Subject: Wind-powered mechanical rover for Venus

We run surface campaigns for space agencies and build our own field equipment. For Venus we need a small wind-powered mechanical rover that travels, takes rock cores and reports without a pilot. We want two a year, one for the test oven and one to fly.

It will work at 462 °C and 90 bar, in gas of 65 kg/m³. The wind is usually 0.6 m/s and ranges from 0.3 to 1.3. Few electronics survive there, so nothing that moves the rover may depend on them. Any instrument supply should be 12 V.

The heat shield allows 1.5 m of length when stowed. Keep within 1.25 m of width, 0.95 m of height and 150 kg. We would like 300 m of travel per Earth day. Loose stones of 30 mm should pass underneath. At anything it can't pass, the rover must back off, turn by at least 75 degrees and carry on. If it ends up on its back, it should still drive.

At least every four days in the usual wind, it should take a core 5 mm across and 7 mm long from the rock in front of it. The tool end must carry 0.2 kg.

The only link home is our orbiter's radar. It can tell a bright spot from a dark one and time the changes. From that we need the wind speed and the temperature.

Please aim for a making cost below €400,000 a rover. Our workshop turns, mills, grinds, welds, cuts gears, works sheet metal and heat-treats. Regular suppliers cast, forge, mould, print, spark-erode, coat, wind springs and make circuit boards. We do the assembly and keep the rovers running ourselves, so the works must be easy to reach.

**Design reasoning**

**What the wind gives and the ground takes**

At 0.6 m/s the wind's pressure is 0.5 × 65 × 0.6² = 11.7 Pa. A propeller would have to be turned into it. An upright S-shaped rotor takes wind from any side, so I use that. Between the tracks, whose inner edges are 800 mm apart, it can be 740 mm across and 509 mm high. With a torque coefficient of 0.25 it gives 11.7 × 0.377 m² × 0.37 m × 0.25 = 0.4 N m, or about 0.5 W at 12 rpm.

Electric drive loses. A roof of 38 solar tiles gives 38 × 12 V × 0.5 mA = 0.23 W, and it would need motors that survive the heat.

On Venus 150 kg weighs 1,330 N. I estimate 18 N m at the sprockets on level ground, up to 21 more as the long chain links pass over them, and 60 for a skid turn on rock.

**A body that drives on either side**

Wheels that touch the ground either way up must be taller than the body, about 0.84 m. Two in line need 1.68 m, and the heat shield allows 1.5. Two tracks wrapped round the side frames do it in less. Their hubs are 1,012 mm apart and 624 in height, and the upper ones stand 226 further forward, so the track meets a wall before the roof does.

Each track is a bought conveyor chain of 76.2 mm pitch with 52 plates. Cast shoes would need patterns that two rovers a year don't repay. The plates are 1.52 mm hard-rolled 301, riveted on because welding would soften them.

**Saving up gusts**

Direct drive would stop in every lull. At 0.3 m/s the rotor gives a quarter of its torque, 0.1 N m, and bearings, clock and chain take 0.08. So the rotor winds two mainsprings in series through (82/18)² × 122/18 = 141:1. They hold 34 N m and ten turns. Their outer ends slip when fully wound, so a storm can't break the train. A ratchet stops run-back, and a gate releases the drive only when the springs have 6 N m to spare. A fan limits the speed.

**Forward for distance, reverse for strength**

From springs to sprockets the forward ratio is 91/122 × 38/24 × 44/18 = 2.9. After the gate and losses that leaves about 63 N m, enough for the level ground's 39 at its peak. A skid turn may need 60 + 21 = 81, so the rover turns in reverse, where 4.3:1 gives about 90. Both gear sets stay in mesh, and a sliding dog chooses between them. An open differential feeds the two half shafts.

**Backing off without a pilot**

The lower nose is a bumper with 15 mm of travel. It shifts the dog to reverse. One cam then lets a bolt lock one track for about 260 degrees of its turn, and another restores forward drive. The free track runs 1.46 m round the locked one, 0.96 m away: 87 degrees. The cams need up to about 7 N m, and their slip ring holds 8.

The upper tracks can hit a wall before the bumper does. So an overload trip in one half shaft throws the same shift rail at a total of 47 to 59 N m, depending on friction.

**An arm driven from the same springs**

A second dog clutch gives the springs to the arm, after a toothed ring has begun to lock the tracks. Three flexible shafts, bent no tighter than 100 mm, carry the power to the shoulder.

- Shoulder: a 40:1 worm with a lead angle of 3.8 degrees, which is also the brake if friction stays above tan 3.8° = 0.07, for which the dry lubricant has yet to be chosen. It has about 11 N m. The arm's weight takes 5.3, and 0.2 kg at 452 mm adds 0.8.
- Wrist: a second worm gives about 4.5 N m. A head of about 1.3 kg with its centre 0.1 m out takes 1.2, and the tip load 0.3.
- Drill: rotary cutting needs steady thrust from a light arm. Instead, a cam draws the bit back 13 mm twice a turn and a spring throws it at the rock. This takes up to 1.65 N m, and the coupling slips at 1.9.

A slow train from the rotor turns the programme cams once in about 54,000 rotor turns, 75 hours at 12 rpm.

**Talking to a radar**

Four corner reflectors lie in the roof, under turning discs that are part metal and part quartz. The rotor turns three through a roller chain, so their rate tells the wind. A clock turns the fourth. A thermistor circuit stops the clock for part of each cycle, and the share of running time tells the temperature.

With inner edges of 150 mm, a reflector returns 4π × 0.15⁴ / (3 × 0.126²) = 0.13 m² at Magellan's 12.6 cm. That the orbiter can tell this from the ground isn't shown. The buyer must name its wavelength and resolution, and the reflectors may have to grow.

**Dry, hot and only two a year**

Grease, plastics and aluminium are out. Frames, decks and housings are titanium grade 2. The cams and most gears and shafts are stainless 420, which grows nearly as titanium does. Most shafts run in dry bushes of carbon or sintered metal, with play of 0.5 % of the bore. The sockets of both upright square shafts and the two rollers of the drill's cam have ball bearings with ceramic balls.

At this volume and cost aim I avoid moulds and dies. Decks and frames are laser-cut, bent and welded. Gear wheels are hobbed from cut or turned blanks. Chains, mitre gears, worms, bushes, couplings and springs are bought. A cast gearbox would need a pattern, so plate cheeks do its work. The five that carry the main shafts have milled feet and are dowelled to one ground sole plate, 6.1 mm thick.

Two-core leads in ceramic-fibre braid run from the roof, inside a front leg, to the instrument box.

**Building it and opening it**

The floor tub is welded, reamed and painted first. Levers, gearbox and springs follow, then the top plates, rotor, finished roof, side frames, tracks and arm. Studs stand in both plates of a deck, so each pair is reamed together and can't be exchanged between rovers. The plate over the gearbox comes off by itself, once the instrument box and the front lid are off. Wound springs can start the gears under a hand, so a let-down must first empty them, and how it does so has to be worked out. A strap from a scoop to a leg holds the rotor until the rover is closed again. Even the usual wind on Venus would pull at it with only 0.4 N m / 0.37 m = 1.1 N.

**Verdict on each target**

- Length: met, 1,467 of 1,500 mm with the rear idlers at the ends of their slots and the arm stowed.
- Width and height: met, 1,129 of 1,250 mm over the wheel screws and about 850 of 950 over turning track plates, or 930 with the upper hubs raised.
- Mass: missed. The parts add up to about 171 kg. At least 21 kg must come out, plus what the changes below add, starting with the steel in tracks and clockwork.
- 300 m a day: missed by far. 12 rpm / 141 × 1,440 min × 0.21 m is 26 m, and travel has about half of each cycle, so about 13 m. Even on level ground 300 m would take about 0.6 W all day, more than this rotor gives. Would the buyer accept 13 m?
- Wind range: partly missed. Below about 0.5 m/s the springs don't reach what level travel needs, and the rover waits, which needs the buyer's consent.
- 30 mm stones: met, with 33 mm under the lower beams' inner edges and 37 under the sole plate's screws. A stone of 38 to 41 mm passes the bumper and strikes the sole plate or its screws, so the bumper needs a lip that reaches 5 mm lower.
- Backing off and turning by 75 degrees: missed at 171 kg. The gearing gives 87, less what the tracks slip, which is to be tested. At 171 kg the skid turn may take 81 × 171 / 150 = 92 N m, slightly more than the 90 there. So reverse must become 5:1, for 90 × 5 / 4.3 = 105. A reverse wheel of 52 teeth instead of 45 gives that, but it moves the idler's stud through the edge of its cheek, so the idler's place has to be worked out.
- Driving on its back: missed among stones, and to be tested even on flat ground. The disc hubs clear it by only 1.4 mm before anything sags, and stones will strike them. It then runs tail first, with the bumper behind, and only the overload trip senses obstacles. The upper hubs must rise by 80 mm, one whole link more in each slanted run, and the roof by only 40, which leaves 41 mm under the disc hubs. How the discs then clear the raised beams has to be worked out.
- Core: the bit cuts 5.8 mm by up to 8. Whether about 420 blows reach that depth is to be tested.
- Core every four days: to be tested. It takes 75 hours at 12 rpm, and the rotor must average 9.4 rpm while it winds the springs.
- 0.2 kg at the tool: met for lifting, 6.1 of 11 N m at the shoulder and about 1.5 of 4.5 at the wrist. Holding it hangs on the worms' friction, which is to be tested.
- 12 V supply: met by the tiles' rating, 19 mA, of which the clock's magnet takes 8. The hot circuit must manage on the other 11.
- Movement without electronics: met, since the board only stops the clock of one disc.
- Wind signal: partly missed. The discs follow the rotor, but in light wind it stops once the springs balance it. Its speed under load is to be calibrated. One disc needs its own small rotor, free of the springs and geared down to it. Whether that starts the disc at 0.3 m/s is to be tested.
- Temperature signal: missed at 462 °C. The FR4 board serves only room-temperature trials and must give way to a ceramic one, and the circuit's parts for that heat have to be found and tried.
- Heat and pressure: to be tested, above all the dry bushes, the wire springs and the mainsprings, which work at 800 MPa. Titanium grade 2 keeps only about a third of its yield strength at this heat and creeps, so frames and axles have to be worked out for that. No housing is sealed. 304 wire relaxes well below 462 °C, so these springs are of Inconel 718, like the mainsprings.
- Access: missed until there is a let-down, though the gearbox and its cams lie under their own plate. Missed also for the springs, which need the rear top plate off, and so the rotor and the riveted-on roof too. The springs must come out in their barrels through a hatch in the belly, once the arbor wheels are unscrewed through holes in the top plate. The belly's stiffness has to be worked out.
- Cost: not costed, which must be done against the €400,000 before release. Bought gears and chains, cut plate and the absence of moulds serve it.

Slopes are a weak spot. With the trip at its lowest, (47 − 39) N m / 0.0996 m / 1,330 N allows only 3.5 degrees at 150 kg before the rover turns back, and about 1 degree at 171. The buyer has yet to name the slopes. The trip's friction must vary less, so that its lowest torque can rise towards the drive's 63 N m.

Not yet in the model below:

- Needed before release: let-down, reverse gear, upper hubs with roof and discs, hatch, bumper's lip, trip with steadier friction, ceramic board and its circuit's parts, weight.
- Needed before flight: the wind disc's rotor.

design.py (build123d, millimetres) builds the pieces and their assembly, and ends with product, the parts list, where each made piece names the folder of its shop programs. Part 1 of 6:

FILE: design.py
"""AREE, a wind-powered clockwork rover for Venus.

A Savonius rotor winds two mainsprings in the floor. When their torque lifts the gate, they drive a dog clutch that
feeds either the tracks (through a reversing gearbox and a differential) or, with the tracks locked, the arm. A bumper or a
stalled track shifts the gearbox to reverse; two cams then turn the rover by about 90 degrees and restore forward drive.
The rotor also turns the cam stack that sequences the arm, and three radar shutters, whose rate tells the wind; a clock in the
roof turns the fourth, whose rate tells the temperature. The arm end is the front, -x; "near" is -y and "far" is +y.
"""
from collections import defaultdict, namedtuple
from contextlib import contextmanager
from functools import cache
from math import acos, asin, atan, atan2, ceil, cos, degrees, dist, hypot, pi, radians, sin, sqrt, tan

from build123d import *


UP, DOWN, FAR, NEAR, REAR, FRONT = (Vector(v) for v in ((0, 0, 1), (0, 0, -1), (0, 1, 0), (0, -1, 0), (1, 0, 0), (-1, 0, 0)))
SIDES = {"near": -1, "far": 1}


def polar(r, angle, about=(0, 0)):
    return (about[0] + r * cos(radians(angle)), about[1] + r * sin(radians(angle)))


def bearing_of(p, q):
    return degrees(atan2(q[1] - p[1], q[0] - p[0]))


def between(p, to_p, q, to_q):
    """The point at these distances from p and q, to the left of the line from p to q."""
    d = dist(p, q)
    return polar(to_p, bearing_of(p, q) + degrees(acos((d * d + to_p ** 2 - to_q ** 2) / (2 * d * to_p))), p)


def beside(p, dx, dy):
    return (p[0] + dx, p[1] + dy)


# ---------------------------------------------------------------- stock and fits
FOIL, SKIN, COVER, SHEET, BELLY_T, PLATE, LEVER_T, WHEEL_T, CHEEK, END_T, BLOCK, SLAB = 0.61, 0.91, 1.21, 1.52, 2.28, 3.04, 4.76, 6.35, 7.94, 9.53, 12.7, 19.05
BEND_R = 2
PRESS, SLIP, RUN, FLOAT = 0.03, 0.02, 0.06, 0.2  # interference, pinned seat, play of metal on metal, end float
BACKLASH, WIDE_BACKLASH = 0.16, 0.4  # the largest wheels have more, since they outgrow their titanium plates by 0.12
AXLE_D, SHAFT_D, PIVOT_D, SEAT_D, QUILL_D, DRILL_D = 25, 12, 9, 24, 15, 5
BAR_D, POST_D, SQUARE, SOCKET_SQUARE = 15.875, 9.525, 12.7, 12.85
PITCHES = {3: 0.5, 4: 0.7, 5: 0.8, 8: 1.25, 10: 1.5, 12: 1.75}
CLEAR, NUT_FLATS = {3: 3.4, 4: 4.5, 5: 5.5}, 13
# Hardened pieces are pinned with spring pins, in drilled holes: diameter, length
SPRING_PINS = {f"Spring pin {d}x{length}": (d, length) for d, length in ((3, 6), (3, 20), (5, 16))}
# Dry bushes, DIN 1850: bore, outside, length, flange diameter, flange thickness
BUSHES = {"Bush 40": (40, 46, WHEEL_T, 52, 2), "Bush 25": (25, 35, 15, 42, 3), "Bush 15": (15, 20, 6, 24, 2), "Bush 12": (12, 16, 8, 20, 2),
          "Bush 9": (9, 12, 6, 16, 2), "Short bush 9": (9, 12, 3, 16, 2), "Bush 5": (5, 8, 6, 10, 1.5), "Sleeve bush": (12, 16, 23.8, 16, 0),
          "Drive bush 12": (12, 16, 8, 20, 2), "Drive bush 9": (9, 12, 6, 16, 2), "Thrust bush": (28, 35, 15, 42, 3)}
# What they are of, with its density. Cased carbon and sintered metal grow with their seats; the sintered ones carry the drive, and bear 50 MPa
CARBON, CASED, SINTERED = ("carbon-graphite", 2.2), ("steel-cased carbon", 3.6), ("sintered nickel-iron and graphite", 6.2)
BUSH_KINDS = dict.fromkeys(("Bush 40", "Bush 25", "Thrust bush"), CASED) | dict.fromkeys(("Bush 15", "Sleeve bush", "Drive bush 12", "Drive bush 9"), SINTERED)
# Parts of the diameter: bare carbon is shrunk in by SHRINK, which its seat outgrows in the heat. A bore is larger by all that fitting
# closes it, and by BUSH_PLAY, which is left cold and at 462 C (0.06 on 12, 0.12 on 25, 0.2 on 40)
SHRINK, BUSH_PLAY = 0.003, 0.005
SEAT = {bore: outside - PRESS for bore, outside, *_ in BUSHES.values()}
LIP, AXLE_LIP = BUSHES["Bush 12"][4], BUSHES["Bush 25"][4]

# ---------------------------------------------------------------- tracks and side frames
HUB_Z, WHEELBASE, RISE, LEAN = 107, 1012, 624, 226
SLANT, ACUTE = hypot(RISE, LEAN), degrees(atan2(RISE, LEAN))
LOWER_FRONT = ((LEAN - WHEELBASE) / 2, HUB_Z)
LOWER_REAR, UPPER_REAR, UPPER_FRONT = beside(LOWER_FRONT, WHEELBASE, 0), beside(LOWER_FRONT, WHEELBASE - LEAN, RISE), beside(LOWER_FRONT, -LEAN, RISE)
HUBS = {"drive": LOWER_FRONT, "tension idler": LOWER_REAR, "rear idler": UPPER_REAR, "front idler": UPPER_FRONT}
RUNS = [(LOWER_FRONT, LOWER_REAR), (LOWER_REAR, UPPER_REAR), (UPPER_REAR, UPPER_FRONT), (UPPER_FRONT, LOWER_FRONT)]
TRACK_Y, TRACK_W, SHOE_GAP, SHOE_LIP, SHOE_BEND, TONGUE = 480, 160, 2.6, 14, 6.1, (5, 26, 32)  # tongue: length, width, place
LINK, ROLLER, LINK_H, LINK_W, LINK_T, TRACK_Z, SPROCKET_TIP = 76.2, 12.1, 19.5, 11.7, 2, 8, 100.6  # BS 4116 conveyor chain
LUG_L, LUG_REACH, LUG_HOLE_Y, TRACK_RIVET = 40, 22, 16, (4, 6.6)  # K1 attachments on every link; their rivets' shank and head
RUN_LINKS, WRAP_LINKS = (14, 9), (2, 1)
PIN_R = LINK / 2 / sin(pi / TRACK_Z)
PIN_LEAD = degrees(asin((RUN_LINKS[0] * LINK - WHEELBASE) / 2 / PIN_R))
BEAM_Y, BEAM_W, BEAM_OUT, BEAM_END_R, CORNER_R = 535, 120, 14, 80, 74
FRAME_Y = BEAM_Y - SKIN - PLATE
RIVET_D, RIVET_PITCH, RIVET_ROW, LONG_RIVETS, SLANT_RIVETS = 10, 57, 45, 14, 8
GRIP, RIVET_HOLE = SKIN + PLATE + SHEET, RIVET_D + 0.2  # the holes are drilled from one jig, which sits in the axles' seats, after bending and welding
DECK_Y = 392
SPAR_Y = DECK_Y + PLATE
CHANNEL_L, CHANNEL_LIP, HAT_L, HAT_W, HAT_H = 782, 32, 434, 56, 16
RAIL_SCREWS = (-330, -110, 110, 330)
RAIL_H = round(PIN_R * cos(radians(PIN_LEAD)) - ROLLER / 2 - BEAM_W / 2 - BEAM_OUT, 1)
SKID_Y, SKID_GAP, RUNNER_LEAD = (412, 526), 1, (60, 10)  # lead-in: length, drop
STRUT_FOOT, STRUT_TOE, STRUT_HEAD = (25, 47), 10, (300, 344)  # where its ends lie along the leg, from the hub
SKID_H = round(RAIL_H + (ROLLER + LINK_H) / 2 - SKID_GAP, 1)
BOSS_D, BOSS_L, BOSS_SPIGOT = 50, 22, 42
SHIM = (AXLE_D, 35, 1.5)  # DIN 988; each is picked from 0.5 to 2.5 thick to give its hub the end float
HUB_FROM, HUB_TO = SPAR_Y + BOSS_L + AXLE_LIP + FLOAT, FRAME_Y - BOSS_L - AXLE_LIP - FLOAT - SHIM[2]
HUB_PIN_Y, DISC_Y, DISC_SEAT, DISC_L = 440, 542, 16, 15
DISC_M, DISC_Z, DISC_TEETH, DISC_FACE, DISC_WEB, DISC_HUB, DISC_RIM = 2.5, 68, 8, 11, 2.5, 82, 146
DISC_GROOVE, DISC_POCKET = (38, 47.6, 1), (30, 74, 11)  # inside, outside, depth
TENSION_WAY, TENSION_TRAVEL, TENSION_SLACK, LUG_AT, TENSION_SEAT = 180 - ACUTE / 2, 2, 7, 60.3, 20
TENSION_ROLLER = BUSHES["Bush 40"]  # turns on the boss's spigot and rolls along the slot, so no titanium rubs on titanium
TENSION_SLOT = [polar(r, TENSION_WAY, LOWER_REAR) for r in (-TENSION_SLACK, TENSION_TRAVEL)]

# ---------------------------------------------------------------- decks
FLOOR_Z, ROOF_Z, INNER = 48, 692, 104
FLOOR_X, ROOF_X = (-408, 622), (-660, 410)
LID_TOP, ROOF_TOP = INNER + PLATE + SKIN, ROOF_Z + INNER + BELLY_T + FOIL
NOSE_R, NOSE_Z = (LID_TOP + BELLY_T) / 2, (LID_TOP - BELLY_T) / 2
BUMPER_Y, BUMPER_TRAVEL, BUMPER_BACK, BUMPER_CLEAR = 230, 15, -450, 1
BUMPER_R = round(hypot(NOSE_R, BUMPER_TRAVEL) + BUMPER_CLEAR)  # inside; pushed right in, the shell still clears the edges of belly and lid
NOSE_END = (BUMPER_Y, DECK_Y - 1)
TOP_FROM, TOP_SPLIT, WINDOW_D, WINDOW_PITCH, PILLAR_D = -378, -177, 104, 118, 12.7
FLOOR_PILLARS = [(-335, -345), (-325, 200), (-200, -345), (-190, 60), (-240, 345), (-125, -368), (-140, 100),
                 *((x, y) for x in (352, 590) for y in (-345, 0, 345)), (84, -345), (84, 150), (180, 360)]
FLOOR_RIB_H, ROOF_RIB_H, ROOF_RIBS, CHAIN_WAYS = 40, 50, (-345, -185, 42), (-184, 330)  # the ribs' x; y of the chain's slots in them
GRILLE_D, GRILLE_MESH = 340, (13, 19)
ROTOR_R, ROTOR_TURN, ROTOR_PIN, ROTOR_FLOAT = 370, -55, 4, 2
BALL_BEARING, BEARING_FIT = (AXLE_D, 37, 10), 0.01  # ISO 15 63805: bore, outside, width; its seats are k5 and M6
SOCKET_TOP = FLOOR_Z + INNER + 3 + AXLE_LIP + FLOAT + 3
SCOOP_H = FLOOR_Z + INNER + ROOF_Z - 2 * (SOCKET_TOP + ROTOR_PIN + SHEET) - ROTOR_FLOAT
SCOOP_T, BAR_FROM = 0.76, 130
BAR_L = FLOOR_Z + INNER + ROOF_Z - 2 * BAR_FROM

# ---------------------------------------------------------------- clockwork
M = 2
PINION_Z, TRAIN_Z, ARBOR_Z, BARREL_Z, GOING_Z, DRIVE_Z, WINDING_Z = 18, 48, 122, 126, 61, 91, 82
STEP, LONG_STEP, WINDING_STEP = (M * (PINION_Z + z) / 2 for z in (TRAIN_Z, GOING_Z, WINDING_Z))
DOWEL_HUB, DOWELS = 46, [(0, -17.5), (0, 17.5)]
CLUSTER_L, PINION_W, WHEEL_SEAT, STUD_COLLAR = 23.6, 10.8, 12.8, 6
CLUSTER_TO = INNER - LIP - FLOAT
CLUSTER_FROM = CLUSTER_TO - CLUSTER_L
LOW, HIGH = CLUSTER_TO - WHEEL_SEAT - WHEEL_T, CLUSTER_FROM + WHEEL_SEAT
STAIR = WHEEL_SEAT + WHEEL_T - PINION_W  # from one cluster of a train to the next
SOCKET_FROM, SOCKET_SEAT, LEVER_SEAT = 72, 19.8, 1.2
DROP_AT = 6  # the timing train climbs to this cluster, whose long pinion takes it down again
TIMING_FROM = CLUSTER_FROM - (DROP_AT - 2) * STAIR
DROP = (DROP_AT - 2) * STAIR + PINION_W - WHEEL_T
SLIP_RING_D = 26
PIVOT_BOSS = INNER - HIGH - WHEEL_T - LIP - FLOAT
DRUM_R, CORE_D, CORE_TOP, ARBOR_SPIGOT, ARBOR_PCD = 118, 56, 73.9, 21, 31
ARBOR_DOWELS = [(0, s * ARBOR_PCD / 2) for s in (-1, 1)]
ARBOR_DOWEL_PLAY = 0.04  # in the wheel, which the spigot centres and the screws clamp; the dowels are pressed into the arbor only
LID_Z = CORE_TOP + FLOAT + LIP
MAINSPRING, MAINSPRING_Z = (64, 2, 15), 9.5  # width, thickness, coils as drawn: 34 N m and 800 MPa fully wound, 5 turns each
CLOCK_SPRING, CLOCK_CORE = (20, 0.4, 12), 30  # 0.3 N m and 560 MPa
HOOK_NECK, HOOK_HEAD = (5, 0.6), (7, 0.8)  # of the stud that takes its eye: diameter, height
CLOCK_DRUM_R, CLOCK_LINER_R, CLOCK_DRUM_H, CLOCK_PCD = 35, 32, 27, 77
RATCHET = (24, 28, 32)
PAWL_PIVOT, PAWL_TAIL = (30, 104), 50
GATE_PIVOT, GATE_TAIL, GATE_STOP, GATE_PIN_R, GATE_TURN = (-105, -100), 85, 55, 80, -90.8
FLY_R, FLY_H, FLY_TOP = 55, 55, CLUSTER_TO - 3 * STAIR
# Springs: wire, outside, active coils, free length, fitted length (inside the hooks), ends. At 462 C none works above 500 MPa
SPRINGS = {"Tension spring": (2.8, 16, 5, 31.5, 28, "closed"), "Gate spring": (2, 14, 20, 68, 84, "hooks"), "Light spring": (0.8, 8, 44, 48, 61, "hooks"),
           "Bolt spring": (1.8, 19, 6, 40, 24, "closed"), "Selector spring": (2, 17, 11, 53.5, 40, "closed"),
           "Trip spring": (7.5, 60, 3.5, 74, 59, "closed"), "Feed spring": (1.6, 18, 16, 90, 50, "closed")}
# Pegs that springs hook on: diameter, length, and their groove's place, width and depth
PEGS = {"Lever peg": (6, 20, 11.2, 2, 0.9), "Gate peg": (8, 26, 18.4, 2.4, 0.9)}
POST_NECK, POST_NECKS = 6, [(13, 21), (61, 73)]  # a spring post's necks: diameter, and from where to where


def reach(spring_name, peg_name):
    """From the middle of a peg to that of its post; the hooks bear on their far faces."""
    d, *_, depth = PEGS[peg_name]
    return SPRINGS[spring_name][4] - (d / 2 - depth) - POST_NECK / 2


# ---------------------------------------------------------------- gearbox
BOX_Z = 103
RING_Z, LONG_Z, FORWARD_Z, TAKE_OFF_Z = 44, 24, 38, 44
REVERSE_M, BACK_Z, IDLER_Z, REVERSE_Z = 1.5, 19, 28, 45  # reverse is the low gear, since it has to skid the rover round
CAM_M, CAM_PINION_Z, CAM_WHEEL_Z = 1.25, 17, 69
CENTRES = M * (PINION_Z + RING_Z) / 2
OUTPUT = (LOWER_FRONT[0] + sqrt(CENTRES ** 2 - (HUB_Z - BOX_Z) ** 2), BOX_Z)
LINE, TAKE_OFF = beside(OUTPUT, CENTRES, 0), beside(OUTPUT, 2 * CENTRES, 0)
IDLER = between(LINE, REVERSE_M * (BACK_Z + IDLER_Z) / 2, OUTPUT, REVERSE_M * (REVERSE_Z + IDLER_Z) / 2)
CAMSHAFT = beside(OUTPUT, CAM_M * (CAM_PINION_Z + CAM_WHEEL_Z) / 2, 0)
# Stock mitre gears: module, teeth, bore, hub, back face from the apex, cross pin (size, from the apex)
MITRES = {"Line mitre": (2, 20, SHAFT_D + SLIP, 28, 32, (4, 27.5)), "Side gear": (2, 20, QUILL_D + SLIP, 30, 32, (5, 27.5)), "Planet gear": (2, 20, SEAT[9], 30, 24, None),
          "Wrist mitre": (1, 26, SHAFT_D - PRESS, 20, 16, None), "Drill mitre": (1, 14, DRILL_D - PRESS, 10, 8.6, None), "Pinned mitre": (1, 14, DRILL_D + SLIP, 10, 14, (2, 11.5))}
MITRE_BACK, MITRE_PIN = MITRES["Line mitre"][4], MITRES["Line mitre"][5][1]
GOING = (LINE[0], -160)
LOOSE_L, LOOSE_W, IDLER_W = BUSHES["Sleeve bush"][2], 12, 21
Dog = namedtuple("Dog", "length travel d root groove pcd sleeve pin dowel")
DOGS = {"Clutch dog": Dog(20, 10, 44, 35, 6.4, 28, QUILL_D, 20, 28), "Reverse dog": Dog(21, 5, 59, 51, 15.5, 42, 28, 35, 26)}
(CLUTCH, REVERSER), DOG_SLOT, DOG_PLAY = DOGS.values(), 5.1, 0.1
CLUTCH_ROOM, REVERSE_ROOM = (dog.length + dog.travel + 2 * FLOAT for dog in DOGS.values())
FRONT_CHEEK_Y = GOING[1] + MITRE_BACK + FLOAT
GEARS_FROM = FRONT_CHEEK_Y + CHEEK + LIP + FLOAT
REVERSE_FACE = GEARS_FROM + LOOSE_L
FORWARD_FACE = REVERSE_FACE + REVERSE_ROOM
TRAVEL_FACE = FORWARD_FACE + 28
SAMPLE_FACE = TRAVEL_FACE + CLUTCH_ROOM
BACK_CHEEK_Y = SAMPLE_FACE + LOOSE_L + FLOAT + LIP
FINAL_CHEEK_Y = FORWARD_FACE + LOOSE_L + FLOAT + LIP
FINAL_Y, FINAL_W, FINAL_L = FINAL_CHEEK_Y + BLOCK + AXLE_LIP + FLOAT, 14, 24
FINAL_PIN = (FINAL_W + FINAL_L) / 2
CAGE_HALF, BAR_R, BAR_W, CAGE_D = MITRE_BACK + FLOAT + LIP, MITRES["Planet gear"][4] + FLOAT + LIP, 26, 82
DIFF_Y = FINAL_Y + 0.5 + BLOCK + CAGE_HALF
CAGE_SCREWS = [(sx * (BAR_R + BLOCK / 2), sy * 8) for sx in (-1, 1) for sy in (-1, 1)]
CAGE_DOWELS = [(s * (BAR_R + BLOCK / 2), 0) for s in (-1, 1)]
SHAFT_TOE = 14
PEDESTAL_Y, CAM_CHEEK_Y, OUTER_CHEEK_Y, CAM_WHEEL_Y, STEER_Y, ROD_Y, ROD_Z = 72, -192, -326, -266, -292, 232, 76
CAM_BASE, FINGER, CAM_TOP = 12, (28, 10), 24  # finger: reach, width
PAD_X, PAD_TOP = CAMSHAFT[0] - CAM_BASE - 1.5 - BUMPER_TRAVEL, BOX_Z - FINGER[1] / 2 - 1
GUIDE_X, COLLAR_PIN = (-392, -343), 5.5
COLLAR_X = GUIDE_X[0] + CHEEK + LIP

# The steering lock. Its bolt swings on a pin in its guide: the spring drops its tooth into the next notch of the turning lock wheel,
# and the cam lifts it out again by its tail. The flanks are square, and the load runs down the bolt into the pin
LOCK_R, LOCK_ROOT, LOCK_NOTCH, LOCK_NOTCHES, LOCK_WAY, LOCK_PIN = 42, 37.5, 6.7, 20, 23, 9
BOLT_GUIDE_X, BOLT_WINDOW = CAMSHAFT[0] - 50.5 - SLAB, (10.2, 80, 4)  # window: width, height, corner radius
BOLT_PIVOT, BOLT_PIN, BOLT_PLAY = (BOLT_GUIDE_X + SLAB / 2, FLOOR_Z + SPRINGS["Bolt spring"][4]), 8, 0.04
BOLT_TOOTH, BOLT_DEPTH, BOLT_ARM, BOLT_SPRING_AT, BOLT_SPIGOT, BOLT_STEP = 5.5, 3.5, 9, 22, (8, 18), 36  # spigot: width, length; the tail steps down to clear the cam
BOLT_TAIL, BOLT_NOSE_R, BOLT_FINGER, BOLT_RANGE = 65, 1, (16, 40), (-5.8, 5)  # finger: length, angle; range: lifted by the cam's top, and in its notch
# The cam's face, as radius and angle from home: the hollow that the nose rests in, the lip that it drops from, and the ramp that draws the bolt
STEER_HOME = 17.5
STEER_LIP = [(STEER_HOME, -2), (STEER_HOME, 2), (22, 14), (22, 20), (CAM_BASE, 18)]
STEER_RAMP = [(CAM_BASE, -100), (CAM_TOP, -44), (CAM_TOP, -40)]
BOLT_NOSE = between(CAMSHAFT, STEER_HOME + BOLT_NOSE_R, BOLT_PIVOT, BOLT_TAIL)
STEER_WAY = bearing_of(CAMSHAFT, BOLT_NOSE)

# The shift rail. A bell crank at each push rod ties the bumper to it, so the bumper stays square
RAIL, CRANK_ARMS = (-352, 60), (23.5, 31)
CRANKS = {side: (RAIL[0] - CRANK_ARMS[0], s * ROD_Y - CRANK_ARMS[1]) for side, s in SIDES.items()}
ROD_PIN = (COLLAR_X + COLLAR_PIN - CRANKS["far"][0], CRANK_ARMS[1])
CRANK_SWING = bearing_of((0, 0), ROD_PIN) - bearing_of((0, 0), beside(ROD_PIN, BUMPER_TRAVEL, 0))
RAIL_TRAVEL = 2 * CRANK_ARMS[0] * tan(radians(CRANK_SWING / 2))
RAIL_PIN = (CRANK_ARMS[0], RAIL_TRAVEL / 2)
# The fork has 6 of play in its groove, so either way the dog drives until the rail is 2.3 past the detent's ridge. From there two plungers, which
# face each other and so don't load the rail's bushes, finish the stroke with 47 N or more; bumper, cranks and dog drag with 21 at most
FORK_Y, FORK_R = FORWARD_FACE - FLOAT - REVERSER.length / 2 + (REVERSER.groove - END_T) / 2 - 0.03, 35
DETENT_Y, RIDGE_R, RIDGE_LAND, RIDGE_FLANK, DETENT_D, DETENT_PIN, PLUNGER_L, PLUNGER_BALL = 104, 11, 0.4, 30, 16, 8, 22, 8
# From the rail's axis: a plunger's face, its block, and the middle of its ball
PLUNGER_FACE = RIDGE_R + 0.3
PLUNGER_BLOCK = PLUNGER_FACE + 4
PLUNGER_AT = RIDGE_R + PLUNGER_BALL / 2 / cos(radians(RIDGE_FLANK)) - (RAIL_TRAVEL - RIDGE_LAND) / 2 * tan(radians(RIDGE_FLANK))

# The overload trip, in the far half shaft. The open differential loads both tracks alike, so whatever stalls either of them, or the whole rover,
# drives two rollers up their ramps at 23.5 to 29.5 N m a side (friction 0.1 to 0.2), and their ring pushes the shift rail over to reverse.
# Until then the spring's 770 N keeps them still. A ramp is 40 degrees steep for the first 0.2 of lift, and then eases to 12, so the trip
# snaps through and draws the dog under load. In reverse they drive on a square wall. Two more rollers key the ring to the shaft
TRIP_ROLLER, TRIP_STUD, TRIP_CROWN, TRIP_RING_D, TRIP_BOSS, TRIP_FINGER_R = (16, 7), (6, 8, 10), (27, 35), 78, 52, 32
TRIP_TRACK = [(103, 0), (83, 0), (77.5, 2.4), (14, 9.5)]  # angle, height; a roller rests at 90
TRIP_LIFT, TRIP_WALL, TRIP_SLOT = TRIP_TRACK[-1][1], TRIP_ROLLER[0] / 2 + 0.1, (44, TRIP_ROLLER[0] + DOG_PLAY)
TRIP_SHIM = (45, 56, 1)  # DIN 988, under the spring; picked from 0.1 to 2 thick to set the trip, by 3.3 N m a millimetre
TRIP_COLLAR = PEDESTAL_Y + BLOCK + AXLE_LIP + FLOAT
TRIP_SEAT = TRIP_COLLAR + 2
TRIP_RING_Y = TRIP_SEAT + TRIP_SHIM[2] + SPRINGS["Trip spring"][4]
TRIP_FACE = TRIP_RING_Y + LEVER_T + 2 + TRIP_ROLLER[0]
TRIP_KEY_Y, TRIP_ROLLER_Y, TRIP_END = TRIP_RING_Y + 5.5, TRIP_FACE - TRIP_ROLLER[0] / 2, TRIP_FACE + 22
TRIP_PIN_Y, TRIP_FINGER_Y = TRIP_END + 17, TRIP_RING_Y - 0.6 - CHEEK / 2

# The parking lock. A toothed ring on the clutch slide stands in a groove of the long pinion, and is in its teeth before the dog lets go.
# By then the dog's pins are in the countersunk mouths of their holes, so the stalled drive pushes the dog out instead of binding it
IDLER_COLLAR = REVERSE_FACE + FLOAT
PARK_Y, PARK_ENTRY, PARK_R, PARK_TEETH, DOG_MOUTH = IDLER_COLLAR + 3, 2.9, 31.5, 8, 10
LONG_W, BACK_FROM = TRAVEL_FACE - PARK_Y - CHEEK - PARK_ENTRY, TRAVEL_FACE - REVERSE_FACE + IDLER_W - LOOSE_W  # where the groove starts and ends; the hob runs out in it
PARK_TOOTH = ((26.6, 4.6), (23, 1.5))  # radius and half angle of its root and of its tip
PARK_DOWELS = [(LINE[0] + dx, PARK_Y + CHEEK / 2) for dx in (-9, 9)]

# The arm's take-off: two shafts turn against each other, and a selector slides its pinion onto either
SELECT_M, SELECT_W, SELECT_TRAVEL = 1.5, 8, 9.5
SELECT_STEP = SELECT_M * PINION_Z
COUNTER = beside(TAKE_OFF, SELECT_STEP, 0)
SELECTORS = {"shoulder": polar(SELECT_STEP, 60, TAKE_OFF), "wrist": polar(SELECT_STEP, -60, TAKE_OFF)}
PROGRAMME = (SELECTORS["wrist"][0], 150)
SELECT_CHEEK_Y, SELECT_NEUTRAL, COUPLING_Y, COUPLING = 212, 39, 316, (25, 44)
LINK_Y = SELECT_CHEEK_Y + CHEEK + LIP + FLOAT
NEUTRAL_Y = LINK_Y + 26
SELECT_BACK_Y = NEUTRAL_Y + SELECT_W + SPRINGS["Selector spring"][4] + LIP
OUT_R, IN_R, CLUTCH_R = SELECT_NEUTRAL + SELECT_TRAVEL, SELECT_NEUTRAL - SELECT_TRAVEL, 38
# Programme cams: dwells (from, to, radius) in degrees of the cycle; the rover travels round 0 and samples round 180.
# Once the clutch is home, the shoulder sets the head's foot on the rock, and the drill strikes 420 blows. The shoulder then rises to its stop, which stows the arm inside the tracks.
# Only then does the wrist tip the head up to its rest, where the blows shake the cores back into its cup; last, both run to their stops. The rotor turns the cams
# 1 degree for each 1.07 turns that it gives the springs, and each move gets more than twice the turns that it needs, so every cycle starts from the same two stops.
DWELLS = {"Clutch cam": [(-90, 75, CLUTCH_R), (105, 255, CLUTCH_R + CLUTCH.travel)],
          "Shoulder cam": [(-69, 102, SELECT_NEUTRAL), (127, 131, IN_R), (156, 165, SELECT_NEUTRAL), (190, 194, OUT_R), (219, 237, SELECT_NEUTRAL), (262, 266, OUT_R)],
          "Wrist cam": [(-69, 179, SELECT_NEUTRAL), (204, 208, IN_R), (233, 237, SELECT_NEUTRAL), (262, 266, OUT_R)]}
CAM_HUB_L = 13
CAM_Z = {name: SELECTORS[name.split()[0].lower()][1] - WHEEL_T / 2 - FLOOR_Z for name in ("Shoulder cam", "Wrist cam")}
CAM_Z["Clutch cam"] = CAM_Z["Wrist cam"] - CAM_HUB_L - WHEEL_T
CAM_HUBS = [CAM_Z[name] + WHEEL_T for name in ("Clutch cam", "Shoulder cam")]
# The clutch cam lies between two pins, so it pushes the slide both ways under load. Its fall is steep: once the dog is out of the take-off wheel, the spring throws it home
SLIDE_FORK = (LINE[0], TRAVEL_FACE + FLOAT + CLUTCH.length / 2)
SLIDE_NOSE, SLIDE_HEEL = beside(PROGRAMME, 0, CLUTCH_R + 3), beside(PROGRAMME, 0, -CLUTCH_R - CLUTCH.travel - 3.3)
SLIDE_GUIDES, SLIDE_EYE = [(-250, 48), (-250, 176)], (-272, 150)
SHAFT_ENDS = {"drill": TAKE_OFF, **SELECTORS}
CORE_SQUARE, CASING_D, FERRULE_D, FERRULE_L = 3.9, 9, 17, 12
# The flexible shafts have cores of 4.75, and bend to 100 at least: direction and radius of the first turn, and the two handles of the bow after it
FLEX_ROUTES = {"drill": (154, 100, 150, 35), "shoulder": (170, 117, 185, 75), "wrist": (162, 100, 180, 75)}

# Cheeks of the gearbox: y of the near face, thickness, the corners above its foot, holes (place, size), screws and dowels from below, screws from above
Cheek = namedtuple("Cheek", "y t foot corners holes below dowels above", defaults=[()])
DECK_TOP, CHEEK_TOP, RAIL_HOLE = FLOOR_Z + INNER, 120, (RAIL, SHAFT_D + 2)
CHEEKS = {
    "Front cheek": Cheek(FRONT_CHEEK_Y, CHEEK, (-376, -253), [(-253, CHEEK_TOP), (-348, CHEEK_TOP), (-360, 136), (-360, DECK_TOP), (-376, DECK_TOP)],
                         [(OUTPUT, SEAT[12]), (LINE, SEAT[12]), (IDLER, PIVOT_D - PRESS), RAIL_HOLE], (-368, -265), (-335, -277), (-368,)),
    "Final cheek": Cheek(FINAL_CHEEK_Y, BLOCK, (-398, -283), [(-283, 58), (-277.5, 64), (-277.5, 76), (-295, 88), (-310, 112), (-310, DECK_TOP), (-377, DECK_TOP), (-417, 122), (-417, 92)],
                         [(LOWER_FRONT, SEAT[25]), (OUTPUT, SEAT[12]), (IDLER, PIVOT_D + SLIP), RAIL_HOLE], (-386, -322), (-372, -308), (-366, -322)),
    "Back cheek": Cheek(BACK_CHEEK_Y, CHEEK, (-343, -192), [(-192, CHEEK_TOP), (-240, CHEEK_TOP), (-260, DECK_TOP), (-280, DECK_TOP), (-300, CHEEK_TOP), (-343, CHEEK_TOP)],
                        [(OUTPUT, SEAT[9]), (LINE, SEAT[12]), (TAKE_OFF, SEAT[9])], (-330, -285, -207), (-315, -222), (-270,)),
    "Axle pedestal": Cheek(PEDESTAL_Y, BLOCK, (-398, -326), [(-326, 66), (-378, 131), (-405, 131), (-417, 119), (-417, 92)], [(LOWER_FRONT, SEAT[25]), (RAIL, SEAT[12])],
                           (-386, -339), (-372, -331)),
    "Cam cheek": Cheek(CAM_CHEEK_Y, CHEEK, (-376, -262), [(-262, CHEEK_TOP), (-345, CHEEK_TOP), (-376, 72)], [(OUTPUT, SEAT[12]), (CAMSHAFT, SEAT[9]), (RAIL, SEAT[12])],
                       (-368, -274), (-335, -288)),
    "Outer cheek": Cheek(OUTER_CHEEK_Y, CHEEK, (-298, -257), [(-257, CHEEK_TOP), (-298, CHEEK_TOP)], [(CAMSHAFT, SEAT[9])], (-289, -266), (-277.5,)),
    "Selector cheek": Cheek(SELECT_CHEEK_Y, CHEEK, (-220, -167), [(-167, 139), (-220, 139)], [(p, SEAT[9]) for p in (TAKE_OFF, COUNTER, *SELECTORS.values())], (-210, -177), (-193.5,))}
# The cheeks that share a shaft stand on one ground plate, under the belly; their feet and seats are milled to it. Corners, and the windows between them
IN_LINE, SOLE_T = ("Cam cheek", "Front cheek", "Final cheek", "Back cheek", "Axle pedestal"), 6.1
SOLE = [(-392.5, -196), (-257, -196), (-257, 12), (-199, 12), (-199, 30), (-280, 30), (-326, 87), (-392.5, 87)]
SOLE_WINDOWS = [[(-372, y0), (-277, y0), (-277, y1), (-372, y1)] for y0, y1 in ((-180, -132), (-116, -43), (-27, 13))] + [[(-372, 29), (-305, 29), (-338, 70), (-372, 70)]]
# Guides that stand across the rover: thickness, width, height of the bore, height, half the distance of their screws
GUIDES = {"Rod guide": (CHEEK, 26, ROD_Z - FLOOR_Z, ROD_Z - FLOOR_Z + 13, 7), "Bolt guide": (SLAB, 26, BOLT_PIVOT[1] - FLOOR_Z, INNER, 7), "Plunger block": (BLOCK, 36, RAIL[1] - FLOOR_Z, 24, 12)}

# Upright shafts of the floor
BARREL_2 = beside(GOING, M * (ARBOR_Z + DRIVE_Z) / 2, 0)
BARREL_1 = beside(BARREL_2, M * BARREL_Z, 0)
BARRELS, GRILLE = [BARREL_1, BARREL_2], BARREL_1
GRILLE_SCREWS = [polar(GRILLE_D / 2 - 8, a, GRILLE) for a in range(0, 360, 90)]
FLOOR_RIBS = (BARREL_1[0] - M * BARREL_Z / 2, BARREL_1[0] + 142)  # between the barrels, and behind them
ARBOR_STEP = M * (ARBOR_Z + PINION_Z) / 2
WINDING_1 = polar(WINDING_STEP, 20)
WINDING_2 = between(BARREL_1, ARBOR_STEP, WINDING_1, WINDING_STEP)
GOVERNOR = [polar(ARBOR_STEP, 112, BARREL_2)]
for way in (66, 41, 50):
    GOVERNOR.append(polar(STEP, way, GOVERNOR[-1]))
TIMING, TIMING_SHAFT = [PROGRAMME], (-133, 362)
for way in (18, 15, 10, 40, 20, 95, 180, 180):
    TIMING.append(polar(STEP, way, TIMING[-1]))
TIMING += [between(TIMING[-1], STEP, TIMING_SHAFT, STEP), TIMING_SHAFT]
PAWL, GATE = beside(WINDING_1, *PAWL_PIVOT), beside(BARREL_2, *GATE_PIVOT)
LIGHT_REACH, GATE_REACH = reach("Light spring", "Lever peg"), reach("Gate spring", "Gate peg")
FLOOR_POSTS = {"pawl": beside(PAWL, PAWL_TAIL, -LIGHT_REACH), "gate": beside(GATE, GATE_REACH, -GATE_TAIL), "stop": beside(GATE, 8 + POST_D / 2, -GATE_STOP),
               "slide": beside(SLIDE_EYE, 0, -GATE_REACH)}
FLOOR_STUDS = [WINDING_1, WINDING_2, *GOVERNOR, *TIMING[1:-1], PAWL, GATE]

# ---------------------------------------------------------------- roof
SIGNAL_X, SPINDLE_X, REFLECTOR_Y, SHUTTER_R, SHUTTER_WINDOW = -150, 137, 165, 243, 155
SPINDLE_Y = REFLECTOR_Y - 12
# Shutters: place, height of the skin, direction of the window, teeth of the chain wheel on their spindle, and that spindle
Shutter = namedtuple("Shutter", "at z turn teeth spindle")
SHUTTER_LOW, SHUTTER_STEP = 808.5, 7.5
SHUTTERS = {"near rear": Shutter((SIGNAL_X + SPINDLE_X, -SPINDLE_Y), SHUTTER_LOW + SHUTTER_STEP, 198, 26, "Clock spindle"),
            "far rear": Shutter((SIGNAL_X + SPINDLE_X, SPINDLE_Y), SHUTTER_LOW, 35, 29, "Rear spindle"),
            "far front": Shutter((SIGNAL_X - SPINDLE_X, SPINDLE_Y), SHUTTER_LOW + 3 * SHUTTER_STEP, 283, 21, "Front spindle"),
            "near front": Shutter((SIGNAL_X - SPINDLE_X, -SPINDLE_Y), SHUTTER_LOW + 2 * SHUTTER_STEP, 172, 17, "Short front spindle")}
CAP_D, CAP_H, WINDOW_R, PANE_T, PANE_LAP, PANE_PLAY, CLIP, PAD = 50, 5, (32, 224), 1.6, 5, 1.2, (8, 10), (10, 3)
RIM_R, EDGE_SPOKE, DARK_SPOKE, DARK_SPOKES = 238, 16, 6, (131, 180, 229)  # the frame under each skin
SMALL_LINK, SMALL_ROLLER, SMALL_W, SMALL_H, TIMING_Z = 9.525, 6.35, 5.72, 8.2, 13  # ISO 606 06B
SHOE_AT, SHOE_R, SHOE_TAIL, SHUTTER_Z = (-43, 275), 30, 80, 40  # the shoe stands where it takes up a chain of 166 links
SHOE = polar(50, -25, SHOE_AT)
CHAIN_Z = INNER - SOCKET_FROM - PINION_W
WINDER_FROM = CHAIN_Z - WHEEL_SEAT
REFLECTOR, REFLECTOR_X, REFLECTOR_WINDOW = 222, 236, 212
REFLECTORS = [((SIGNAL_X + sx * REFLECTOR_X, sy * REFLECTOR_Y), 90 - sx * 90) for sx in (-1, 1) for sy in (-1, 1)]
TILE, TILE_PITCH, TILE_GRID = (85, 118, 1.5), (89, 132), (12, 6)
TILE_MID = sum(ROOF_X) / 2
STRIPS = [(TILE_MID + sx * 5 * TILE_PITCH[0], k * TILE_PITCH[1]) for sx in (-1, 1) for k in range(-2, 3)]
ROOF_PILLARS = [p for p in STRIPS if abs(p[1]) > 200] + [(ROOF_RIBS[0] - 12, 0), (ROOF_RIBS[2] + 12, 0), *((ROOF_RIBS[1] + 12, y) for y in (-245, 70))]
# Clock
CLOCK_BARREL = polar(M * (GOING_Z + SHUTTER_Z) / 2, 135, SHUTTERS["near rear"].at)
CLOCK_WINDER = between(CLOCK_BARREL, LONG_STEP, (0, 0), STEP)
CLOCK_THIRD = polar(LONG_STEP, 180, CLOCK_BARREL)
ESCAPE, ESCAPE_Z, ESCAPE_R, PALLET_SPAN = polar(STEP, 135, CLOCK_THIRD), 15, 40, 42
ESCAPE_TURN, ESCAPE_DEPTH, BALANCE_SWING = 8.3, 10, 6
ANCHOR_STEP, ANCHOR_Z = ESCAPE_R / cos(radians(PALLET_SPAN)), CLUSTER_FROM + LEVER_SEAT
ANCHOR, BALANCE_ARM, ANCHOR_TAIL = beside(ESCAPE, 0, ANCHOR_STEP), 100, 34
PALLETS = [polar(ESCAPE_R + 1.5, 90 + s * PALLET_SPAN, (0, -ANCHOR_STEP)) for s in (-1, 1)]  # at rest a tooth lies on a pin's slope, so the clock starts itself
STAFF_PIVOT, STAFF_SEAT, JEWEL_D, JEWEL_H, END_STONE = 2, 7, 8, 4, 1
# The magnet's plunger comes down beside a weight, so the balance can't swing that way, and the clock stands.
# Their upright flanks overlap by 1.6, so the blow goes into the plunger's bore and doesn't lift it
WEIGHT_D, MAGNET_D, MAGNET_H, MAGNET_GAP, MAGNET_PLUNGER, MAGNET_STROKE, MAGNET_THREAD = 25, 25, 16, 0.5, (6, 8), 2.5, 7
MAGNET_SHIM = (5, 10, 1)  # DIN 988, under the top plate; picked from 0.5 to 2 thick to set the gap over the weight
MAGNET_Z = INNER - MAGNET_SHIM[2] - MAGNET_H
MAGNET = beside(ANCHOR, -BALANCE_ARM, (WEIGHT_D + MAGNET_PLUNGER[0]) / 2 + MAGNET_GAP)
ANCHOR_POST, SHOE_POST = beside(ANCHOR, 0, ANCHOR_TAIL + LIGHT_REACH), beside(SHOE, -LIGHT_REACH, SHOE_TAIL)
ROOF_STUDS, ROOF_POSTS = [CLOCK_BARREL, CLOCK_WINDER, CLOCK_THIRD, ESCAPE, SHOE], [ANCHOR_POST, SHOE_POST]
LEAD_HOLE, ROOF_LEAD = (-530, 200), (-560, 745)
GROMMETS = {"Lid grommet": (7, 10), "Spar grommet": (11, 14)}  # bore, outside

# ---------------------------------------------------------------- instrument box
BOX, BOX_L, BOX_W, BOX_H, BOX_FOOT = (-338, 324), 140, 100, 80, 15
BOX_HOLES, BOX_CLEAR, BOX_RELIEF = (-15, 44), 5, 13  # the bumper's lip slides under the box
BOX_SCREWS = [beside(BOX, x, s * (BOX_W / 2 + 9)) for x in BOX_HOLES for s in (-1, 1)]
SOLAR_TERMINAL, MAGNET_TERMINAL = -12, 12
BOARD, BOARD_T, BOARD_AT, BOARD_HOLES, SPACER_H = (70, 56), 1.6, beside(BOX, 18, 0), [(sx * 30, sy * 23) for sx in (-1, 1) for sy in (-1, 1)], 8

# ---------------------------------------------------------------- arm
SHOULDER_AT, TUBE_L, TUBE_D, TUBE_WALL, TUBE_TURN, HEAD_TURN = 296, 264, 34.925, 1.6, 237, 180
SHOULDER = polar(BEAM_OUT, 270 - ACUTE, polar(SHOULDER_AT, 180 - ACUTE, LOWER_FRONT))
WRIST = polar(TUBE_L, TUBE_TURN, SHOULDER)
SHOULDER_RANGE, WRIST_RANGE, HEAD_DOWN, ARM_RAISED = (-128, 22), (-33, 220), 90, -50
# With the arm stowed, the head tips up to a rest under the roof: its attitude there, the rest's foot along the head, and the rest's top along the roof
HEAD_UP, REST_FOOT, REST_TOP = -8, (65, 76), (-12, 20)
WRIST_SWING = (WRIST_RANGE[1] - WRIST_RANGE[0]) / 2
HOUSING_D, HOUSING_L, HOUSING_BORE, NECK_D, NECK_END, ELBOW_U = 100, 64, 45, 52, 118, 148
HOUSING_SCREWS, NECK_PCD = [(sx * 36, sy * 16) for sx in (-1, 1) for sy in (-1, 1)], 86

WORM_D, WORM_L, WORM_Z, WORM_W = 15, 20, 40, 10
WORM_LEAD, WORM_CENTRES = degrees(atan(1 / WORM_D)), (WORM_D + WORM_Z) / 2
TUNNELS = {"drill": (0, 17), "wrist": (WORM_CENTRES, 33), "shoulder": (-WORM_CENTRES, 51)}  # across, height
GLAND_D, GLAND_SEAT, GLAND_END, WORM_END, GLAND_TO = 18, 34, 50, 66, 80
GLAND_FROM = WORM_L / 2 + FLOAT + LIP
BALL_D, COLLAR_D, COLLAR_TO, CROSS_D, BALL_FACE, LOCK_PIN_AT = 50, 42, 33, 28, 21, 27
HEEL = MITRES["Wrist mitre"][4]
BALL_SEAT, TOE, SMALL_TOE, SMALL_HEEL = HEEL + FLOAT + LIP, 10.3, 5.2, MITRES["Drill mitre"][4]
PINNED_HEEL, PINNED_AT = MITRES["Pinned mitre"][4], MITRES["Pinned mitre"][5][1]
WRIST_SLEEVE_TO, WRIST_OFFSET = 31, 58
STOP_R = {"shoulder": 23.2, "wrist": 14.2, "head": 14.5}
# The wrist's worm wheel keeps the head's attitude; its pin meets one in the housing when the head points straight down
HEAD_STOP_Z = TUNNELS["wrist"][1] + WORM_W / 2 + 3
HEAD_FINGER = polar(STOP_R["head"], 90 - HEAD_DOWN - degrees(asin(5 / STOP_R["head"])))
HEAD_NECK, HEAD_DRUM, HEAD_D, HEAD_JOINT, HEAD_TAPER, HEAD_NOSE, NOSE_D = 60, 76, 92, 96, (134, 149), 172, 44
FLUTES, FLUTE_D, FLUTE_DEPTH, FOOT_D, FOOT_BORE, FOOT_END = 12, 12.7, 1.5, 30, 21, 180
# The bit stands out of the foot by FEED. Twice a turn a cam in the head draws it back by HAMMER_LIFT, right out of its hole, and lets the feed spring
# throw it at the rock with 0.2 to 0.46 J. Half a turn is four and a half teeth, so each blow falls midway between the notches of the last.
# The lifters roll on ball bearings: cold, at friction 0.2, the spring's 47 N takes 0.42 N m at the spindle and 1.65 at the coupling
BIT_D, BIT_BORE, BIT_KERF, BIT_FROM, BIT_TEETH, FEED, HAMMER_LIFT, HAMMER_LOBES = 8, 6.6, (5.8, 8.6), 169, 9, 8, 13, 2
REACH, THRUST_FACE, NOSE_FACE, QUILL_END = FOOT_END + FEED, 42, 170, FOOT_END - 1
QUILL_FROM = THRUST_FACE + LIP + STUD_COLLAR + SPRINGS["Feed spring"][4]
QUILL_FLANGE, QUILL_BODY = (26, 8), 20
LIFTER, LIFTER_FIT, LIFTER_PIN, LIFTER_GAP = (4, 8, 3), 0.005, 10, 0.3  # miniature bearing MR84: bore, outside, width; its fit; its pin's length; its gap over the cam's valley
HAMMER_FACE, HAMMER_T, HAMMER_CROWN, SPIGOT_D = QUILL_FROM + QUILL_FLANGE[1], 4, (14, 19), HEAD_D - 6
HAMMER_TRACK = [(112, 0), (62, 0), (-64, HAMMER_LIFT + LIFTER_GAP)]  # angle, height; a lifter rests at 90
LIFTER_AT, LIFTER_END = HAMMER_FACE - LIFTER_GAP - LIFTER[1] / 2, (sum(HAMMER_CROWN) + LIFTER[2]) / 2
FEED_PIN, FEED_SLOT, SPINDLE_END, QUILL_TRAVEL = QUILL_FROM + 12, 4.763, QUILL_FROM + 16, HAMMER_LIFT + 0.5
QUILL_SLOTS = [(FEED_PIN + HAMMER_LIFT / 2, QUILL_TRAVEL + 4.5, FEED_SLOT), (138.5, 14, 6.35)]  # for the pin and for the cores: middle, length, width
CORE_WAY, CUP_PINS, CUP_PIN_AT = 6.8, (0, 120, 240), (HEAD_JOINT + HAMMER_FACE) / 2


# ================================================================ sketches and features that many pieces share
def profile(outside, inside=0, start=0, edge=0.4, sharp=()):
    """Half section of a turned piece. Steps are (diameter, up to z) or (from diameter, to diameter, up to z); edges get a lead-in,
    but for those at the heights in sharp, which lie too deep in a bore for the tool."""
    def side(steps):
        z, points = start, []
        for *ds, to in steps:
            points += [p for p in ((ds[0] / 2, z), (ds[-1] / 2, to)) if p not in points[-1:]]
            z = to
        return points

    ring = side(outside) + side(inside if isinstance(inside, list) else [(inside, outside[-1][-1])])[::-1]
    ring, corners = [Vector(p) for p in ring], []
    for a, p, b in zip(ring[-1:] + ring, ring, ring[1:] + ring[:1]):
        u, v = p - a, b - p
        if p.X > 0 and p.Y not in sharp and u.normalized().cross(v.normalized()).Z > 0.99 and min(u.length, v.length) > 2.4 * edge > 0:
            corners += [p - u.normalized() * edge, p + v.normalized() * edge]
        else:
            corners.append(p)
    return Face(Wire.make_polygon([(p.X, 0, p.Y) for p in corners]))


def drill(d, start, way, depth, point=False):
    """A hole from start along way; point: it ends in the drill's cone."""
    plane = Plane(start, z_dir=way)
    add(Solid.make_cylinder(d / 2, depth, plane), mode=Mode.SUBTRACT)
    if point:
        add(Solid.make_cone(d / 2, 0, 0.3 * d, plane.offset(depth)), mode=Mode.SUBTRACT)


def tapped(d, start, way, depth):
    drill(d - PITCHES[d], start, way, depth + 3 * PITCHES[d], point=True)
    drill(d, start, way, depth)


def pin_hole(d, z, across, sprung=False):
    drill(d if sprung else d - min(PRESS, d / 100), (across / 2 + 1, 0, z), FRONT, across + 2)


def holes(d, places):
    with Locations(*places):
        Circle(d / 2, mode=Mode.SUBTRACT)


def arm_between(p, q, width, mode=Mode.ADD):
    with Locations(((p[0] + q[0]) / 2, (p[1] + q[1]) / 2)):
        SlotCenterToCenter(dist(p, q), width, rotation=bearing_of(p, q), mode=mode)


def rounded(points, r):
    face = Face(Wire.make_polygon(points))
    return face.fillet_2d(r, face.vertices())


def outline(points):
    """A face through corners; a pair of points is an arc through the first to the second."""
    edges, here = [], points[0]
    for p in [*points[1:], points[0]]:
        arc = not isinstance(p[0], (int, float))
        if arc or dist(here, p) > 1e-6:
            edges.append(Edge.make_three_point_arc(here, *p) if arc else Edge.make_line(here, p))
        here = p[1] if arc else p
    return Face(Wire(edges))


def sector(r0, r1, a0, a1):
    return outline([polar(r0, a0), polar(r1, a0), (polar(r1, (a0 + a1) / 2), polar(r1, a1)), polar(r0, a1), (polar(r0, (a0 + a1) / 2), polar(r0, a0))])


def spoke_windows(r0, r1, count, width, corner=4):
    """The windows between straight spokes, of which one lies on +x."""
    a0, a1, pitch = degrees(asin(width / 2 / r0)), degrees(asin(width / 2 / r1)), 360 / count
    face = outline([polar(r0, a0), polar(r1, a1), (polar(r1, pitch / 2), polar(r1, pitch - a1)), polar(r0, pitch - a0), (polar(r0, pitch / 2), polar(r0, a0))])
    face = face.fillet_2d(corner, face.vertices())
    return [face.rotate(Axis.Z, k * pitch) for k in range(count)]


def half_tooth(m, z, r, backlash=BACKLASH):
    """Half the angle that an involute tooth of 20 degrees takes at radius r."""
    involute = lambda a: tan(a) - a
    return degrees((pi * m - backlash) / (2 * m * z) + involute(radians(20)) - involute(acos(min(1, m * z / 2 * cos(radians(20)) / r))))


def teeth(m, z, backlash=BACKLASH):
    """A spur gear's outline, with a tooth on +x."""
    tip, root = m * (z / 2 + 1), m * (z / 2 - 1.25)
    foot = max(m * z / 2 * cos(radians(20)), root + 0.4 * m)
    mid, points = (foot + tip) / 2, []
    for k in range(z):
        flank = lambda r, s, n=0: polar(r, 360 * (k + n) / z + s * half_tooth(m, z, r, backlash))
        points += [flank(foot, -1)] * (k == 0)
        points += [(flank(mid, -1), flank(tip, -1)), (polar(tip, 360 * k / z), flank(tip, 1)), (flank(mid, 1), flank(foot, 1)),
                   (polar(root, 360 * (k + 0.5) / z), flank(foot, -1, 1))]
    return outline(points)


def crown(inner, outer, track, lobes=1):
    """A face cam that stands on z = 0 toward -z. Its track starts at a square wall, crosses the valley and climbs by helices to the top."""
    top, ring = track[-1][1], [(inner - 1, 0), (outer + 1, 0)]
    cuts = [Solid.extrude(sector(inner - 1, outer + 1, track[1][0], track[0][0]), DOWN * (top + 1))]
    for (a, low), (b, high) in zip(track[1:], track[2:]):
        section = Face(Wire.make_polygon([(*p, -high) for p in ring] + [(*p, -high - top - 1) for p in ring[::-1]]))
        helix = Edge.make_helix((high - low) * 360 / (a - b), high - low, outer, center=(0, 0, -high))
        cuts.append(Solid.sweep(section, Wire([helix]), is_frenet=True).rotate(Axis.Z, b))
    with BuildPart(mode=Mode.PRIVATE) as part:
        revolve(profile([(2 * outer, 1)], 2 * inner, start=-top, edge=0), Axis.Z)
        for cut in cuts:
            add([cut.rotate(Axis.Z, 360 * k / lobes) for k in range(lobes)], mode=Mode.SUBTRACT)
    return part.part


def pitch_radius(link, z):
    return link / 2 / sin(pi / z)


def sprocket_outline(z, link, roller, tip, lean=30):
    """A chain wheel's outline, with a roller's seat on +x; its flanks lean away from the seat."""
    r, seat, points = pitch_radius(link, z) + 0.33, roller / 2 + 0.35, []
    for k in range(z):
        turn = 360 * k / z
        centre, flanks = polar(r, turn), []
        for s in (-1, 1):
            p, way = polar(seat, turn + s * (90 + lean), centre), turn + s * lean
            along = p[0] * cos(radians(way)) + p[1] * sin(radians(way))
            flanks.append((p, polar(sqrt(along ** 2 + tip ** 2 - hypot(*p) ** 2) - along, way, p)))
        crest = flanks[0][1]
        points += [(polar(tip, turn - 180 / z), crest) if k else crest, flanks[0][0], (polar(r - seat, turn), flanks[1][0]), flanks[1][1]]
    return outline([*points, (polar(tip, -180 / z), points[0])])


def fold(start, heading, moves):
    """The underside of a bent strip in (y, z). Moves are straight lengths and (angle, inside radius, thickness); up is positive."""
    for move in moves:
        if isinstance(move, tuple):
            angle, r, t = move
            centre = polar(r + t if angle > 0 else -r, heading + 90, start)
            yield start, heading, move, centre
            start, heading = polar(dist(centre, start), bearing_of(centre, start) + angle, centre), heading + angle
        else:
            yield start, heading, move, None
            start = polar(move, heading, start)


def strip(t, start, heading, moves):
    """The section of a bent sheet piece, across X."""
    faces = []
    for p, way, move, centre in fold(start, heading, moves):
        if centre:
            angle, r, _ = move
            a = bearing_of(centre, p)
            faces.append(sector(r, r + t, *sorted((a, a + angle))).translate(centre))
        else:
            q = polar(move, way, p)
            faces.append(outline([p, q, polar(t, way + 90, q), polar(t, way + 90, p)]))
    return [Plane.YZ * f for f in faces]


def u_section(t, width, leg, r=BEND_R):
    b = r + t
    return t, (-width / 2, leg), -90, [leg - b, (90, r, t), width - 2 * b, (90, r, t), leg - b]


def rolled(t, r, angle=180):
    return t, (0, -r), 0, [(angle, r - t, t)]


B = BEND_R + SHEET
SCOOP_R = (ROTOR_R - SQUARE / 2) / 2
SECTIONS = {"Track plate": u_section(SHEET, TRACK_W, SHOE_LIP, SHOE_BEND), "Beam channel": u_section(SHEET, FRAME_Y - SPAR_Y, CHANNEL_LIP), "Box hood": u_section(COVER, BOX_L, BOX_H - BOX_CLEAR),
            "Beam stiffener": (SHEET, (-BEAM_W / 2, 0), 0, [(BEAM_W - HAT_W) / 2 - BEND_R, (90, BEND_R, SHEET), HAT_H - 2 * B, (-90, BEND_R, SHEET), HAT_W - 2 * B,
                                                            (-90, BEND_R, SHEET), HAT_H - 2 * B, (90, BEND_R, SHEET), (BEAM_W - HAT_W) / 2 - BEND_R]),
            "Nose": rolled(SKIN, NOSE_R), "Bumper": rolled(COVER, BUMPER_R + COVER), "Barrel drum": rolled(SHEET, DRUM_R, 359.8),
            "Scoop": (SCOOP_T, (-SQUARE / 2, SQUARE / 2), 0, [SQUARE / 2, (180, SCOOP_R - SCOOP_T, SCOOP_T)]),
            "Box end": (COVER, (-BOX_FOOT, 0), 0, [BOX_FOOT - BEND_R, (90, BEND_R, COVER), BOX_H - 2 * COVER - BEND_R])}


def bent(name, length):
    extrude(strip(*SECTIONS[name]), length / 2, dir=REAR, both=True)


def rivet_places(count):
    return [((k - (count - 1) / 2) * RIVET_PITCH, s * RIVET_ROW) for k in range(count) for s in (-1, 1)]


def beam_middle(p, q):
    return polar(BEAM_OUT, bearing_of(p, q) - 90, ((p[0] + q[0]) / 2, (p[1] + q[1]) / 2))


def beam_point(p, q, along, across):
    way = bearing_of(p, q)
    return polar(across, way + 90, polar(along, way, beam_middle(p, q)))


def track_pins():
    """The chain's pins round the four sprockets and along the runs, and the angle of a seat on each sprocket."""
    step = 360 / TRACK_Z
    firsts = [90 * 3 - PIN_LEAD - step, PIN_LEAD - 90, 90 - PIN_LEAD - step, 90 + PIN_LEAD]
    wraps = [[polar(PIN_R, first + n * step, hub) for n in range(WRAP_LINKS[1 - k % 2] + 1)] for k, (hub, first) in enumerate(zip(HUBS.values(), firsts))]
    pins = []
    for k, wrap in enumerate(wraps):
        p, q, n = wrap[-1], wraps[(k + 1) % 4][0], RUN_LINKS[k % 2]
        pins += wrap + [polar(dist(p, q) * i / n, bearing_of(p, q), p) for i in range(1, n)]
    return pins, dict(zip(HUBS, firsts))
